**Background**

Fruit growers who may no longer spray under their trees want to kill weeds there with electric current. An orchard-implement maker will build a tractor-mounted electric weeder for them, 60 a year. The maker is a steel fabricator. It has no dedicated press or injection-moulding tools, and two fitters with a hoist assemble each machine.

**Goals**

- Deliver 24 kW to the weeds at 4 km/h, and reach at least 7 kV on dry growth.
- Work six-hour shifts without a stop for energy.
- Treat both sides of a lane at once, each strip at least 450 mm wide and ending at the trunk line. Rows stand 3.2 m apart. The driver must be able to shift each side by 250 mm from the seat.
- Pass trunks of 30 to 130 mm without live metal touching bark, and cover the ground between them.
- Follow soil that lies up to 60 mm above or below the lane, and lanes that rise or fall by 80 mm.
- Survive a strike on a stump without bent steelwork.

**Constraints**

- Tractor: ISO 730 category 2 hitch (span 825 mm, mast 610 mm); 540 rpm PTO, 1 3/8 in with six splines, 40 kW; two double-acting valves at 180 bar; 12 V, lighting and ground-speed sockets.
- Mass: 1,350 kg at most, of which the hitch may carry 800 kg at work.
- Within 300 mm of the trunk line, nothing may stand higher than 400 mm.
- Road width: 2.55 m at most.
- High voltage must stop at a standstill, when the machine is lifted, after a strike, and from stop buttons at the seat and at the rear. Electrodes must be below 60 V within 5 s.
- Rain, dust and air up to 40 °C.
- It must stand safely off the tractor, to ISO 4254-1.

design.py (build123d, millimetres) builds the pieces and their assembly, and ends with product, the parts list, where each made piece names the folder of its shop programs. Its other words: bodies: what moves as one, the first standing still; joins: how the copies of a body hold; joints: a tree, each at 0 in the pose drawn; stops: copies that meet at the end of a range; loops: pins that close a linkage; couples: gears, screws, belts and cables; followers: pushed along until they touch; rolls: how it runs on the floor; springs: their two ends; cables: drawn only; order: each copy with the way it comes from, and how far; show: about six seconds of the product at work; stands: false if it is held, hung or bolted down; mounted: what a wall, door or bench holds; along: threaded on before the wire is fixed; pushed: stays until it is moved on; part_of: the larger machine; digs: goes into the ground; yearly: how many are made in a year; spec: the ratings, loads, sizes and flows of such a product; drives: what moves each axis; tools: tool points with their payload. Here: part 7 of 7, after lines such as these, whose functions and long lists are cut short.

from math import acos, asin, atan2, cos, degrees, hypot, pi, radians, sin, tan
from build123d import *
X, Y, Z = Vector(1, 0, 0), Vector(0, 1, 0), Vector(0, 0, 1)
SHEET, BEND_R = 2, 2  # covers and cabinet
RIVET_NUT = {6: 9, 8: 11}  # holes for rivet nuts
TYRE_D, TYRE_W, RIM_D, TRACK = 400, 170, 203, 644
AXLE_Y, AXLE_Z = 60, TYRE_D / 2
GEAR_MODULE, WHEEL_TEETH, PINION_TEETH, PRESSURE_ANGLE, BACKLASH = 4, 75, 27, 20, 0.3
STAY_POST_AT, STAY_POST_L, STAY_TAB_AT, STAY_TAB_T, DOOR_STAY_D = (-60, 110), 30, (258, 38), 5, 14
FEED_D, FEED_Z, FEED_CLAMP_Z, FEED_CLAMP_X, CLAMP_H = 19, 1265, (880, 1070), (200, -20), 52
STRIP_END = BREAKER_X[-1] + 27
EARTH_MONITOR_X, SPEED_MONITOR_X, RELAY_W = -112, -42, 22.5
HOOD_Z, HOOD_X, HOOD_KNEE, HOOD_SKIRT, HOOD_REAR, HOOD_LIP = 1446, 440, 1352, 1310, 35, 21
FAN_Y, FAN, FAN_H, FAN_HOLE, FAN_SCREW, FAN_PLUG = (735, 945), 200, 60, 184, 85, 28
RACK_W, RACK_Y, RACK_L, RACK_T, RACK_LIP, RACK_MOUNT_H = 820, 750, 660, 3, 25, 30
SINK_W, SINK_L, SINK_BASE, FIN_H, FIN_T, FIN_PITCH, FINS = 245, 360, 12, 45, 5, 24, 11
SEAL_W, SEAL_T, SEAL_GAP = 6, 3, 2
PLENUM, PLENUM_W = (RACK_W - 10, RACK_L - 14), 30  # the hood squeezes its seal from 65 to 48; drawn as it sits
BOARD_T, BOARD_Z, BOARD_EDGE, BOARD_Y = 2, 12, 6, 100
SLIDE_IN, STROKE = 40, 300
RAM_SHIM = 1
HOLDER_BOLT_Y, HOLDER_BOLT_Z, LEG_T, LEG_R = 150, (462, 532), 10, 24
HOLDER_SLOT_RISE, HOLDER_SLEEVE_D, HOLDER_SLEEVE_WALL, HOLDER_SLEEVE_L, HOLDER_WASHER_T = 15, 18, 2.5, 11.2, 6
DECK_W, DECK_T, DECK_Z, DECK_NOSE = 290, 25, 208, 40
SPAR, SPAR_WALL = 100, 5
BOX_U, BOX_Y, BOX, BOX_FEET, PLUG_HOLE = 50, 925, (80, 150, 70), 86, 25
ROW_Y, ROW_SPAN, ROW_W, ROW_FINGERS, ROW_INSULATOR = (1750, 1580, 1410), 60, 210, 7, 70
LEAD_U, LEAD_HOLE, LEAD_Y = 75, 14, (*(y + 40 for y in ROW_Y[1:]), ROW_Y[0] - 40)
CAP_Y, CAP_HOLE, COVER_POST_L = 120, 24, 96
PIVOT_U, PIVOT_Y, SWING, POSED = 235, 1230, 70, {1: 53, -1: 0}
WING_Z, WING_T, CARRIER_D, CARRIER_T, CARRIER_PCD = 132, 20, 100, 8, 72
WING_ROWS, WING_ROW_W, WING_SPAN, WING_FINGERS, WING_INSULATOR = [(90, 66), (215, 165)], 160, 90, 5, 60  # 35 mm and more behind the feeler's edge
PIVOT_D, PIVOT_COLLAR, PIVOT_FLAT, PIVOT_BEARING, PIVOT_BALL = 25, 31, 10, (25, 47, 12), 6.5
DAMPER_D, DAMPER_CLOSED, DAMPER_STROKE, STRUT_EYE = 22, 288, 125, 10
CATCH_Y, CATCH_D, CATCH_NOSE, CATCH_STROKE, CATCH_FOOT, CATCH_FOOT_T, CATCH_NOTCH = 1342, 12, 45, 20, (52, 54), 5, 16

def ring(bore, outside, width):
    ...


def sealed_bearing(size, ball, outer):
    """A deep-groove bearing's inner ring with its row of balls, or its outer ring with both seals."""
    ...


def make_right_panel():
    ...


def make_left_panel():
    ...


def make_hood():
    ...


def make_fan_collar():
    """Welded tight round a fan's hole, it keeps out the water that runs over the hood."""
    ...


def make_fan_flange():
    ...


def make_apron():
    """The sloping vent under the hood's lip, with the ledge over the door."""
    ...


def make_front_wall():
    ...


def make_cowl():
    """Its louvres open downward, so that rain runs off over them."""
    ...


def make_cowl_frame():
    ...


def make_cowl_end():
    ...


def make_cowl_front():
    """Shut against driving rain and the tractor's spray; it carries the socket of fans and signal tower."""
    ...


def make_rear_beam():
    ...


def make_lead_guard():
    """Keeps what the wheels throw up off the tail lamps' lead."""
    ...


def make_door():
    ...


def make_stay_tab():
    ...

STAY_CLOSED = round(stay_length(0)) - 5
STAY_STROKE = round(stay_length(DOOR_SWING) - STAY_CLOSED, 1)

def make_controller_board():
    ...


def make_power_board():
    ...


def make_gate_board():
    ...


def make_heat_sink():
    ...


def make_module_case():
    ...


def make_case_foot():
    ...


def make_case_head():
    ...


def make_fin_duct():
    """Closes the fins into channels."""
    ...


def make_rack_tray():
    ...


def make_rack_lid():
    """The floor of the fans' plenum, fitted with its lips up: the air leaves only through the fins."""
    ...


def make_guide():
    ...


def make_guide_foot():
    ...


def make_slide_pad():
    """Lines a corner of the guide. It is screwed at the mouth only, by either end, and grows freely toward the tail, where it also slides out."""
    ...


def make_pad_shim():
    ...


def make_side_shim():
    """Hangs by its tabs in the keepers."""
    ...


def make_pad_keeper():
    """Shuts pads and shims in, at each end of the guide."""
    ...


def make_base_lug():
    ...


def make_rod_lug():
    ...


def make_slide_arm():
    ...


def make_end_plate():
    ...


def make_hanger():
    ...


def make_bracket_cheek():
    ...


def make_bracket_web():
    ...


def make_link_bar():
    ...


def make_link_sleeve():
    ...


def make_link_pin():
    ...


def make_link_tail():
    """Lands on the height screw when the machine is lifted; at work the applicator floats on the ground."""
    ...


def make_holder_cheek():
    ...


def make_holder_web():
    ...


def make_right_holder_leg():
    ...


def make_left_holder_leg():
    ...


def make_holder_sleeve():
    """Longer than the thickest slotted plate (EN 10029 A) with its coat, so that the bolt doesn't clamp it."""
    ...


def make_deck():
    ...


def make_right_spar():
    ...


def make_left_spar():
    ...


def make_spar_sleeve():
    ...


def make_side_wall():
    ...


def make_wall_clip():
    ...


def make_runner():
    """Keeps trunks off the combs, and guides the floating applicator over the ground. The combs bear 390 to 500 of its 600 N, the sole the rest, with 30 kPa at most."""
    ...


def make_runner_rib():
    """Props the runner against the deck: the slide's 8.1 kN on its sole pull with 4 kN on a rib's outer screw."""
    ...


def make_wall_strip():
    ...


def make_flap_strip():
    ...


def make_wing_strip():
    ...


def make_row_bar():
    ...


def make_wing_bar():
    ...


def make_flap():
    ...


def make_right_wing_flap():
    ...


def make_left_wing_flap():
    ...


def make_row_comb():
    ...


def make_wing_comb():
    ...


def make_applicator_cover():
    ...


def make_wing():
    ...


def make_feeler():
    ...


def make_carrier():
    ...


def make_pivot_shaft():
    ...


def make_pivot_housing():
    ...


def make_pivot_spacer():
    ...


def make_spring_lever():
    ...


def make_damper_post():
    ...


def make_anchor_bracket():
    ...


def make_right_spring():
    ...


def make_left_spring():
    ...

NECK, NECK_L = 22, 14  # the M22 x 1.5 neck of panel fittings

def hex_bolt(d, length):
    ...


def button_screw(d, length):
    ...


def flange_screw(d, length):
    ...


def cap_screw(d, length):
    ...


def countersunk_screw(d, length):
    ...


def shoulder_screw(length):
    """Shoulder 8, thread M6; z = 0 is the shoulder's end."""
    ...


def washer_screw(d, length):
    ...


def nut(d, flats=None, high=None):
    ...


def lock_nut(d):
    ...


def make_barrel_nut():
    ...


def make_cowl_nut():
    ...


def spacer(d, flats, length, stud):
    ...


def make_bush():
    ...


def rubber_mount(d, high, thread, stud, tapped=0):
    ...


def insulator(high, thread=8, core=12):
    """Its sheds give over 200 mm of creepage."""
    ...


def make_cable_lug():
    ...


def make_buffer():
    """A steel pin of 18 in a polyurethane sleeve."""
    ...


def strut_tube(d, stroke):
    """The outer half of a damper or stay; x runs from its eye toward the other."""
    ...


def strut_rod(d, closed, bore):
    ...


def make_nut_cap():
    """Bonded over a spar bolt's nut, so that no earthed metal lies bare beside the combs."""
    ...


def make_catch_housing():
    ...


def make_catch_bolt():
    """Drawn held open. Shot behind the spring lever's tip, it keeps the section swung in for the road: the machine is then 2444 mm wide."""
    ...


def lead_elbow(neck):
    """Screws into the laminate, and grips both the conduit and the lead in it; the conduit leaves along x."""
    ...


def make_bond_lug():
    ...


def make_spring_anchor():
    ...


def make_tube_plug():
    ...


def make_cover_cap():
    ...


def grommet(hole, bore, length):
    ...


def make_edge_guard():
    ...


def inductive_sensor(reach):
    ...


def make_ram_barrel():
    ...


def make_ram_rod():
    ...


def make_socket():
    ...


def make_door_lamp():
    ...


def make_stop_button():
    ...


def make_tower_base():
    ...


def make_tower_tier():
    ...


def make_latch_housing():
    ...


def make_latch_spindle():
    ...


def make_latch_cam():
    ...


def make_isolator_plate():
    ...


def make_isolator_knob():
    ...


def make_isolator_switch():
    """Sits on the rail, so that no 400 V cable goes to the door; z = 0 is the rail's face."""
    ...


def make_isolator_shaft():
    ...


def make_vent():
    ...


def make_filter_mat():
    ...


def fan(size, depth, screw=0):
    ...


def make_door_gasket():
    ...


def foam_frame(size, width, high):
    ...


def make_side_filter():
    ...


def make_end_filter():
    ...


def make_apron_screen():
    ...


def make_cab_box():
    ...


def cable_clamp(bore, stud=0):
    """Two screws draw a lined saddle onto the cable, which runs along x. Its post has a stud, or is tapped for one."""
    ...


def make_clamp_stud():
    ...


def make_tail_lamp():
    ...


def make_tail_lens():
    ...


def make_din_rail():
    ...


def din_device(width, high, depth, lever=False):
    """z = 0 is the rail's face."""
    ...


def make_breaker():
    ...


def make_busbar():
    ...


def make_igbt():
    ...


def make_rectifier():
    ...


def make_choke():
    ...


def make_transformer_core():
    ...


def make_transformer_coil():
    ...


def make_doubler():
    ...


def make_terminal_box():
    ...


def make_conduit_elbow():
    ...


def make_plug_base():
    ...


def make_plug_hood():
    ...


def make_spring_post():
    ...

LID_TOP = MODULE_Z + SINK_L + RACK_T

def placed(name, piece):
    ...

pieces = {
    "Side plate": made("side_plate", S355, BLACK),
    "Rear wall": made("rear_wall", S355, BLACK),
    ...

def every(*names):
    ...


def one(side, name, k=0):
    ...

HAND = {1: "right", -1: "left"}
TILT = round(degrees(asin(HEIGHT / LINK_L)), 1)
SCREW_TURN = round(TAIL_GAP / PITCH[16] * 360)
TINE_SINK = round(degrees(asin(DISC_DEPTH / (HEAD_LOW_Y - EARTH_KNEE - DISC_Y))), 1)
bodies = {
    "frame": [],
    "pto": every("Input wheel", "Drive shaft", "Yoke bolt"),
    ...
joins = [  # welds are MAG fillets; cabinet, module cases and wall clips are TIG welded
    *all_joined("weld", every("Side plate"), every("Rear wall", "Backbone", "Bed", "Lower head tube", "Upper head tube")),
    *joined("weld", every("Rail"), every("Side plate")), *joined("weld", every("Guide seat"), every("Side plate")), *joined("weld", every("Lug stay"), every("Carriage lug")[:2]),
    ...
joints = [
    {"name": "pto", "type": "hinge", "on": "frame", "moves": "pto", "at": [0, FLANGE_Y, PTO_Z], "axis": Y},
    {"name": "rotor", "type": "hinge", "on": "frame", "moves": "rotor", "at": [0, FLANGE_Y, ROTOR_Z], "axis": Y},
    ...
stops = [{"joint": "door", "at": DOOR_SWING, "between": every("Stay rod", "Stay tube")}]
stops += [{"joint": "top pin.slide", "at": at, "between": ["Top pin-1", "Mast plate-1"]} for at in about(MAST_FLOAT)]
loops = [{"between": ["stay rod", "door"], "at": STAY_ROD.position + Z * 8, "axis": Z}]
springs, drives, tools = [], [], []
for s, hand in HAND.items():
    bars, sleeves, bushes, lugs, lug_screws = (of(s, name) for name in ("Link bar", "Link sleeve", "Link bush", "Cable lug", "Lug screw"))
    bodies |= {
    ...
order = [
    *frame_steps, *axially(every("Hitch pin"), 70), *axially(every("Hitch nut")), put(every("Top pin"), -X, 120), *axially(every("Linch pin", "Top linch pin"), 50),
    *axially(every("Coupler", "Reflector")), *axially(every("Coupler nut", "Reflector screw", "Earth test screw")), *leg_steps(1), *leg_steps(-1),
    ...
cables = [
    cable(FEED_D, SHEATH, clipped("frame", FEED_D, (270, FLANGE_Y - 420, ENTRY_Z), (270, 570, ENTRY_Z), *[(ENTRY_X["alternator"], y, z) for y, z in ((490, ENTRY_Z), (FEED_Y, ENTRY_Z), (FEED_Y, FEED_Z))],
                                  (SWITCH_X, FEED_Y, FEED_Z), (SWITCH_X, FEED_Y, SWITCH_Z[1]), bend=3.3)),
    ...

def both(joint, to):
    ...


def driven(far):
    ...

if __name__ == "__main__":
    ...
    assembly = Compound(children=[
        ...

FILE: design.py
        *placed("DIN rail", make_din_rail()),  # DIN rail
        *placed("Rail screw", button_screw(5, 12)),  # Rail screw
        *placed("Rail nut", lock_nut(5)),  # Rail nut
        *placed("Cable clamp", cable_clamp(FEED_D, 12)),  # Cable clamp
        *placed("Clamp nut", lock_nut(6)),  # Clamp nut
        *placed("Busbar", make_busbar()),  # Busbar
        *placed("Breaker", make_breaker()),  # Breaker
        *placed("Contactor", din_device(55, 110, 115)),  # Contactor
        *placed("Isolator switch", make_isolator_switch()),  # Isolator switch
        *placed("Isolator shaft", make_isolator_shaft()),  # Isolator shaft
        *placed("Safety relay", din_device(RELAY_W, 100, 110)),  # Safety relay
        *placed("Earth monitor", din_device(2 * RELAY_W, 100, 110)),  # Earth monitor
        *placed("Speed monitor", din_device(RELAY_W, 100, 110)),  # Speed monitor
        *placed("Terminal row", din_device(120, 62, 46)),  # Terminal row
        *placed("Module terminals", din_device(2 * STRIP_END, 62, 62)),  # Module terminals
        *placed("Controller spacer", spacer(3, 5.5, BOARD_Z, 6)),  # Controller spacer
        *placed("Controller board", make_controller_board()),  # Controller board
        *placed("Controller screw", cap_screw(3, 8)),  # Controller screw
        *placed("Door", make_door()),  # Door
        *placed("Stay tab", make_stay_tab()),  # Stay tab
        *placed("Stay post", spacer(6, 13, STAY_POST_L, 12)),  # Stay post
        *placed("Stay tube", strut_tube(DOOR_STAY_D, STAY_STROKE)),  # Stay tube
        *placed("Stay rod", strut_rod(DOOR_STAY_D, STAY_CLOSED, 6)),  # Stay rod
        *placed("Stay post screw", shoulder_screw(STRUT_EYE)),  # Stay post screw
        *placed("Stay tab screw", shoulder_screw(STAY_TAB_T + 1)),  # Stay tab screw
        *placed("Door gasket", make_door_gasket()),  # Door gasket
        *placed("Lead clamp", cable_clamp(8.4)),  # Lead clamp
        *placed("Clamp stud", make_clamp_stud()),  # Clamp stud
        *placed("Vent", make_vent()),  # Vent

        *placed("Filter mat", make_filter_mat()),  # Filter mat
        *placed("Vent fan", fan(120, 38)),  # Vent fan
        *placed("Latch housing", make_latch_housing()),  # Latch housing
        *placed("Latch spindle", make_latch_spindle()),  # Latch spindle
        *placed("Latch cam", make_latch_cam()),  # Latch cam
        *placed("Latch screw", washer_screw(5, 12)),  # Latch screw
        *placed("Door lamp", make_door_lamp()),  # Door lamp
        *placed("Door nut", nut(NECK, 27, 6)),  # Door nut
        *placed("Isolator plate", make_isolator_plate()),  # Isolator plate
        *placed("Isolator knob", make_isolator_knob()),  # Isolator knob
        *placed("Rack tray", make_rack_tray()),  # Rack tray
        *placed("Rack lid", make_rack_lid()),  # Rack lid
        *placed("Plenum seal", foam_frame(PLENUM, PLENUM_W, HOOD_Z - SHEET - LID_TOP)),  # Plenum seal
        *placed("Edge guard", make_edge_guard()),  # Edge guard
        *placed("Rack mount", rubber_mount(40, RACK_MOUNT_H, 8, 18, 10)),  # Rack mount
        *placed("Rack screw", hex_bolt(8, 12)),  # Rack screw
        *placed("Rack nut", lock_nut(8)),  # Rack nut
        *placed("Heat sink", make_heat_sink()),  # Heat sink
        *placed("Module foot screw", cap_screw(6, 16)),  # Module foot screw
        *placed("Module head screw", cap_screw(6, 16)),  # Module head screw
        *placed("IGBT", make_igbt()),  # IGBT
        *placed("IGBT screw", cap_screw(3, 12)),  # IGBT screw
        *placed("Board spacer", spacer(3, 5.5, BOARD_Z, 6)),  # Board spacer
        *placed("Power board", make_power_board()),  # Power board
        *placed("Gate board", make_gate_board()),  # Gate board
        *placed("Board screw", cap_screw(3, 8)),  # Board screw
        *placed("Rectifier", make_rectifier()),  # Rectifier
        *placed("Rectifier screw", cap_screw(5, 20)),  # Rectifier screw
        *placed("Choke", make_choke()),  # Choke
        *placed("Choke screw", cap_screw(5, 45)),  # Choke screw
        *placed("Transformer core", make_transformer_core()),  # Transformer core
        *placed("Transformer coil", make_transformer_coil()),  # Transformer coil
        *placed("Doubler", make_doubler()),  # Doubler
        *placed("Coil screw", cap_screw(5, 16)),  # Coil screw
        *placed("Module case", make_module_case()),  # Module case
        *placed("Case foot", make_case_foot()),  # Case foot
        *placed("Case head", make_case_head()),  # Case head
        *placed("Case seal", foam_frame((SINK_W + 2 * (SEAL_T - SEAL_GAP), SINK_L), SEAL_W, SEAL_T)),  # Case seal
        *placed("Fin duct", make_fin_duct()),  # Fin duct
        *placed("Module socket", make_socket()),  # Module socket
        *placed("Output socket", make_socket()),  # Output socket
        *placed("Module nut", nut(NECK, 27, 6)),  # Module nut
        *placed("Case screw", cap_screw(4, 12)),  # Case screw
        *placed("Right panel", make_right_panel()),  # Right panel
        *placed("Left panel", make_left_panel()),  # Left panel
        *placed("Panel screw", button_screw(8, 16)),  # Panel screw
        *placed("Stop button", make_stop_button()),  # Stop button
        *placed("Stop nut", nut(NECK, 27, 6)),  # Stop nut
        *placed("Conduit elbow", make_conduit_elbow()),  # Conduit elbow
        *placed("Terminal box", make_terminal_box()),  # Terminal box
        *placed("Apron", make_apron()),  # Apron
        *placed("Apron screw", button_screw(6, 12)),  # Apron screw
        *placed("Apron screen", make_apron_screen()),  # Apron screen
        *placed("Screen screw", button_screw(6, 12)),  # Screen screw
        *placed("Screen nut", lock_nut(6)),  # Screen nut
        *placed("Front wall", make_front_wall()),  # Front wall
        *placed("Front screw", button_screw(8, 16)),  # Front screw
        *placed("Harness socket", make_socket()),  # Harness socket
        *placed("Socket nut", nut(NECK, 27, 6)),  # Socket nut
        *placed("Cab box", make_cab_box()),  # Cab box
        *placed("Hood", make_hood()),  # Hood
        *placed("Hood screw", button_screw(8, 16)),  # Hood screw
        *placed("Fan collar", make_fan_collar()),  # Fan collar
        *placed("Fan flange", make_fan_flange()),  # Fan flange
        *placed("Roof fan", fan(FAN, FAN_H, FAN_SCREW)),  # Roof fan
        *placed("Fan screw", cap_screw(5, 70)),  # Fan screw
        *placed("Cowl", make_cowl()),  # Cowl
        *placed("Cowl frame", make_cowl_frame()),  # Cowl frame
        *placed("Side filter", make_side_filter()),  # Side filter
        *placed("End filter", make_end_filter()),  # End filter
        *placed("Cowl end", make_cowl_end()),  # Cowl end
        *placed("Cowl front", make_cowl_front()),  # Cowl front
        *placed("Cowl socket", make_socket()),  # Cowl socket
        *placed("Cowl socket nut", nut(NECK, 27, 6)),  # Cowl socket nut
        *placed("Cowl screw", button_screw(6, 10)),  # Cowl screw
        *placed("Cowl rivet nut", ring(8, RIVET_NUT[8], 16)),  # Cowl rivet nut
        *placed("Cowl centre screw", flange_screw(8, 16)),  # Cowl centre screw
        *placed("Cowl bolt", button_screw(8, 16)),  # Cowl bolt
        *placed("Cowl nut", make_cowl_nut()),  # Cowl nut
        *placed("Tower base", make_tower_base()),  # Tower base
        *placed("Tower nut", nut(NECK, 27, 6)),  # Tower nut
        *placed("Yellow tier", make_tower_tier()),  # Yellow tier
        *placed("Green tier", make_tower_tier()),  # Green tier
        *placed("Red tier", make_tower_tier()),  # Red tier
        *placed("Rear beam", make_rear_beam()),  # Rear beam
        *placed("Beam bolt", hex_bolt(8, 20)),  # Beam bolt
        *placed("Lead guard", make_lead_guard()),  # Lead guard
        *placed("Lead guard screw", cap_screw(6, 10)),  # Lead guard screw
        *placed("Tail lamp", make_tail_lamp()),  # Tail lamp
        *placed("Tail lens", make_tail_lens()),  # Tail lens
        *placed("Lamp nut", lock_nut(5)),  # Lamp nut
        *placed("Guide", make_guide()),  # Guide
        *placed("Guide foot", make_guide_foot()),  # Guide foot
        *placed("Guide bolt", hex_bolt(12, 25)),  # Guide bolt
        *placed("Slide pad", make_slide_pad()),  # Slide pad
        *placed("Pad shim", make_pad_shim()),  # Pad shim
        *placed("Side shim", make_side_shim()),  # Side shim
        *placed("Pad keeper", make_pad_keeper()),  # Pad keeper
        *placed("Keeper screw", button_screw(6, 8)),  # Keeper screw
        *placed("Pad screw", flange_screw(6, 16)),  # Pad screw
        *placed("Base lug", make_base_lug()),  # Base lug
        *placed("Rod lug", make_rod_lug()),  # Rod lug
        *placed("Cylinder barrel", make_ram_barrel()),  # Cylinder barrel
        *placed("Cylinder rod", make_ram_rod()),  # Cylinder rod
        *placed("Cylinder shim", ring(20.2, 28, RAM_SHIM)),  # Cylinder shim
        *placed("Cylinder bolt", hex_bolt(20, 80)),  # Cylinder bolt
        *placed("Cylinder nut", lock_nut(20)),  # Cylinder nut
        *placed("Slide arm", make_slide_arm()),  # Slide arm
        *placed("End plate", make_end_plate()),  # End plate
        *placed("Hanger", make_hanger()),  # Hanger
        *placed("Bracket cheek", make_bracket_cheek()),  # Bracket cheek
        *placed("Bracket web", make_bracket_web()),  # Bracket web
        *placed("Height screw", hex_bolt(16, 65)),  # Height screw
        *placed("Height nut", nut(16, high=8)),  # Height nut
        *placed("Link bar", make_link_bar()),  # Link bar
        *placed("Link sleeve", make_link_sleeve()),  # Link sleeve
        *placed("Link tail", make_link_tail()),  # Link tail
        *placed("Link bush", make_bush()),  # Link bush
        *placed("Link pin", make_link_pin()),  # Link pin
        *placed("Link washer", ring(17, 30, 3)),  # Link washer
        *placed("Link nut", lock_nut(16)),  # Link nut
        *placed("Holder cheek", make_holder_cheek()),  # Holder cheek
        *placed("Holder web", make_holder_web()),  # Holder web
        *placed("Right holder leg", make_right_holder_leg()),  # Right holder leg
        *placed("Left holder leg", make_left_holder_leg()),  # Left holder leg
        *placed("Holder sleeve", make_holder_sleeve()),  # Holder sleeve
        *placed("Holder washer", ring(13, 30, HOLDER_WASHER_T)),  # Holder washer
        *placed("Holder bolt", hex_bolt(12, 45)),  # Holder bolt
        *placed("Holder nut", lock_nut(12)),  # Holder nut
        *placed("Shear bolt", hex_bolt(5, 30)),  # Shear bolt
        *placed("Shear nut", lock_nut(5)),  # Shear nut
        *placed("Break sensor", inductive_sensor(LEG_T - 1)),  # Break sensor
        *placed("Deck", make_deck()),  # Deck
        *placed("Right spar", make_right_spar()),  # Right spar
        *placed("Left spar", make_left_spar()),  # Left spar
        *placed("Spar plug", make_tube_plug()),  # Spar plug
        *placed("Spar sleeve", make_spar_sleeve()),  # Spar sleeve
        *placed("Rivet nut", ring(8, RIVET_NUT[8], 16)),  # Rivet nut
        *placed("Plug rivet nut", ring(6, RIVET_NUT[6], 14)),  # Plug rivet nut
        *placed("Lead bushing", grommet(LEAD_HOLE, 8, DECK_T + SPAR_WALL + 3)),  # Lead bushing
        *placed("Deck elbow", lead_elbow(32)),  # Deck elbow
        *placed("Spar grommet", grommet(PLUG_HOLE, 22, SPAR_WALL + 3)),  # Spar grommet
        *placed("Spar bolt", hex_bolt(12, 150)),  # Spar bolt
        *placed("Holder leg bolt", hex_bolt(12, 160)),  # Holder leg bolt
        *placed("Spar washer", ring(13, 24, 2.5)),  # Spar washer
        *placed("Spar nut", lock_nut(12)),  # Spar nut
        *placed("Nut cap", make_nut_cap()),  # Nut cap
        *placed("Side wall", make_side_wall()),  # Side wall
        *placed("Wall strip", make_wall_strip()),  # Wall strip
        *placed("Wall clip", make_wall_clip()),  # Wall clip
        *placed("Wall screw", hex_bolt(8, 20)),  # Wall screw
        *placed("Runner", make_runner()),  # Runner
        *placed("Runner screw", flange_screw(8, 60)),  # Runner screw
        *placed("Runner nut", make_barrel_nut()),  # Runner nut
        *placed("Runner rib", make_runner_rib()),  # Runner rib
        *placed("Rib screw", flange_screw(8, 60)),  # Rib screw
        *placed("Rib nut", make_barrel_nut()),  # Rib nut
        *placed("Tie screw", countersunk_screw(8, 60)),  # Tie screw
        *placed("Tie nut", make_barrel_nut()),  # Tie nut
        *placed("Plug base", make_plug_base()),  # Plug base
        *placed("Plug hood", make_plug_hood()),  # Plug hood
        *placed("Plug screw", cap_screw(6, 16)),  # Plug screw
        *placed("Flap", make_flap()),  # Flap
        *placed("Flap strip", make_flap_strip()),  # Flap strip
        *placed("Flap screw", button_screw(8, 25)),  # Flap screw
        *placed("Row insulator", insulator(ROW_INSULATOR)),  # Row insulator
        *placed("Deck screw", flange_screw(8, 40)),  # Deck screw
        *placed("Row comb", make_row_comb()),  # Row comb
        *placed("Row bar", make_row_bar()),  # Row bar
        *placed("Row screw", button_screw(8, 20)),  # Row screw
        *placed("Cable lug", make_cable_lug()),  # Cable lug
        *placed("Lug screw", cap_screw(6, 10)),  # Lug screw
        *placed("Cover post", spacer(6, 10, COVER_POST_L, 14)),  # Cover post
        *placed("Applicator cover", make_applicator_cover()),  # Applicator cover
        *placed("Cover screw", flange_screw(6, 12)),  # Cover screw
        *placed("Cover cap", make_cover_cap()),  # Cover cap
        *placed("Catch housing", make_catch_housing()),  # Catch housing
        *placed("Catch bolt", make_catch_bolt()),  # Catch bolt
        *placed("Catch screw", cap_screw(6, 25)),  # Catch screw
        *placed("Pivot housing", make_pivot_housing()),  # Pivot housing
        *placed("Housing screw", cap_screw(6, 30)),  # Housing screw
        *placed("Bond screw", cap_screw(6, 45)),  # Bond screw
        *placed("Bond lug", make_bond_lug()),  # Bond lug
        *placed("Bond nut", lock_nut(6)),  # Bond nut
        *placed("Pivot bearing inner", sealed_bearing(PIVOT_BEARING, PIVOT_BALL, outer=False)),  # Pivot bearing inner
        *placed("Pivot bearing outer", sealed_bearing(PIVOT_BEARING, PIVOT_BALL, outer=True)),  # Pivot bearing outer
        *placed("Pivot shaft", make_pivot_shaft()),  # Pivot shaft
        *placed("Pivot spacer", make_pivot_spacer()),  # Pivot spacer
        *placed("Spring lever", make_spring_lever()),  # Spring lever
        *placed("Pivot washer", ring(17, 40, 6)),  # Pivot washer
        *placed("Pivot nut", lock_nut(16)),  # Pivot nut
        *placed("Spring post", make_spring_post()),  # Spring post
        *placed("Buffer", make_buffer()),  # Buffer
        *placed("Buffer washer", ring(13, 37, 3)),  # Buffer washer
        *placed("Buffer nut", lock_nut(12)),  # Buffer nut
        *placed("Damper post", make_damper_post()),  # Damper post
        *placed("Damper post screw", flange_screw(6, 35)),  # Damper post screw
        *placed("Damper tube", strut_tube(DAMPER_D, DAMPER_STROKE)),  # Damper tube
        *placed("Damper rod", strut_rod(DAMPER_D, DAMPER_CLOSED, 8.1)),  # Damper rod
        *placed("Damper screw", shoulder_screw(STRUT_EYE)),  # Damper screw
        *placed("Anchor bracket", make_anchor_bracket()),  # Anchor bracket
        *placed("Anchor screw", button_screw(8, 25)),  # Anchor screw
        *placed("Spring anchor", make_spring_anchor()),  # Spring anchor
        *placed("Anchor nut", nut(8)),  # Anchor nut
        *placed("Right spring", make_right_spring()),  # Right spring
        *placed("Left spring", make_left_spring()),  # Left spring
        *placed("Carrier", make_carrier()),  # Carrier
        *placed("Wing", make_wing()),  # Wing
        *placed("Wing elbow", lead_elbow(WING_T)),  # Wing elbow
        *placed("Carrier screw", flange_screw(8, 30)),  # Carrier screw
        *placed("Feeler", make_feeler()),  # Feeler
        *placed("Feeler screw", flange_screw(6, 30)),  # Feeler screw
        *placed("Wing insulator", insulator(WING_INSULATOR)),  # Wing insulator
        *placed("Wing screw", flange_screw(8, 35)),  # Wing screw
        *placed("Wing comb", make_wing_comb()),  # Wing comb
        *placed("Wing bar", make_wing_bar()),  # Wing bar
        *placed("Wing bar screw", button_screw(8, 20)),  # Wing bar screw
        *placed("Right wing flap", make_right_wing_flap()),  # Right wing flap
        *placed("Left wing flap", make_left_wing_flap()),  # Left wing flap
        *placed("Wing strip", make_wing_strip()),  # Wing strip
        *placed("Wing flap screw", button_screw(8, 30)),  # Wing flap screw
    ])

product = {
    "name": "Electric orchard weeder",
    "yearly": 60,
    "pieces": pieces, "bodies": bodies, "joins": joins, "joints": joints, "stops": stops, "loops": loops, "springs": springs,
    "couples": [{"follows": "rotor", "drive": "pto", "ratio": -WHEEL_TEETH / PINION_TEETH, "between": ["Pinion-1", "Input wheel-1"]}],
    "followers": [{"joint": "isolator shaft", "between": every("Isolator shaft", "Isolator knob"), "pushed": True}],
    "drives": drives, "tools": tools, "cables": cables, "order": order,
    "rolls": {"along": Y, "wheels": [[f"{hand} wheel", one(s, "Tyre")] for s, hand in HAND.items()]},
    "digs": every("Earthing disc"),
    "stands": False, "part_of": "tractor", "mounted": every("Hitch pin"),  # off the tractor it stands on its wheels and the two lowered parking legs
    "show": [
        {"move": {"right swing": -POSED[1], **both("slide", 200), "pto": 360}, "seconds": 1.2},
        {"light": True, "seconds": 0.3},
        {"move": {**driven(500), **both("tine", TINE_SINK), "left swing": SWING, "right height": TILT / 2}, "seconds": 1.2, "steady": True},
        {"move": {**driven(1000), "left swing": 0, "right swing": SWING - POSED[1], "right height": 0, "left height": TILT / 2}, "seconds": 1.2, "steady": True},
        {"move": {**driven(1400), "right swing": -POSED[1], "left height": 0}, "seconds": 1, "steady": True},
        {"move": {"left swing": SWING, "right swing": SWING - POSED[1], **both("slide", -SLIDE_IN), **both("height screw", SCREW_TURN)}, "seconds": 1},
        {"move": {**both("catch", CATCH_STROKE), **both("height screw", 2 * SCREW_TURN), **both("height", TILT)}, "seconds": 1},
    ],
    "spec": {
        "grams": 1200000, "volts": 400, "watts": 24000,
        "loads": [{"on": "Stub axle-1", "newtons": 6500, "way": Z, "at": [TRACK / 2, AXLE_Y, AXLE_Z]},  # a wheel's share of the weight, at 2.5 g
                  {"on": "Deck-1", "newtons": 2000, "way": -Y}, {"on": "Feeler-2", "newtons": 200, "way": -Y}],  # knocks on a trunk
    },
}
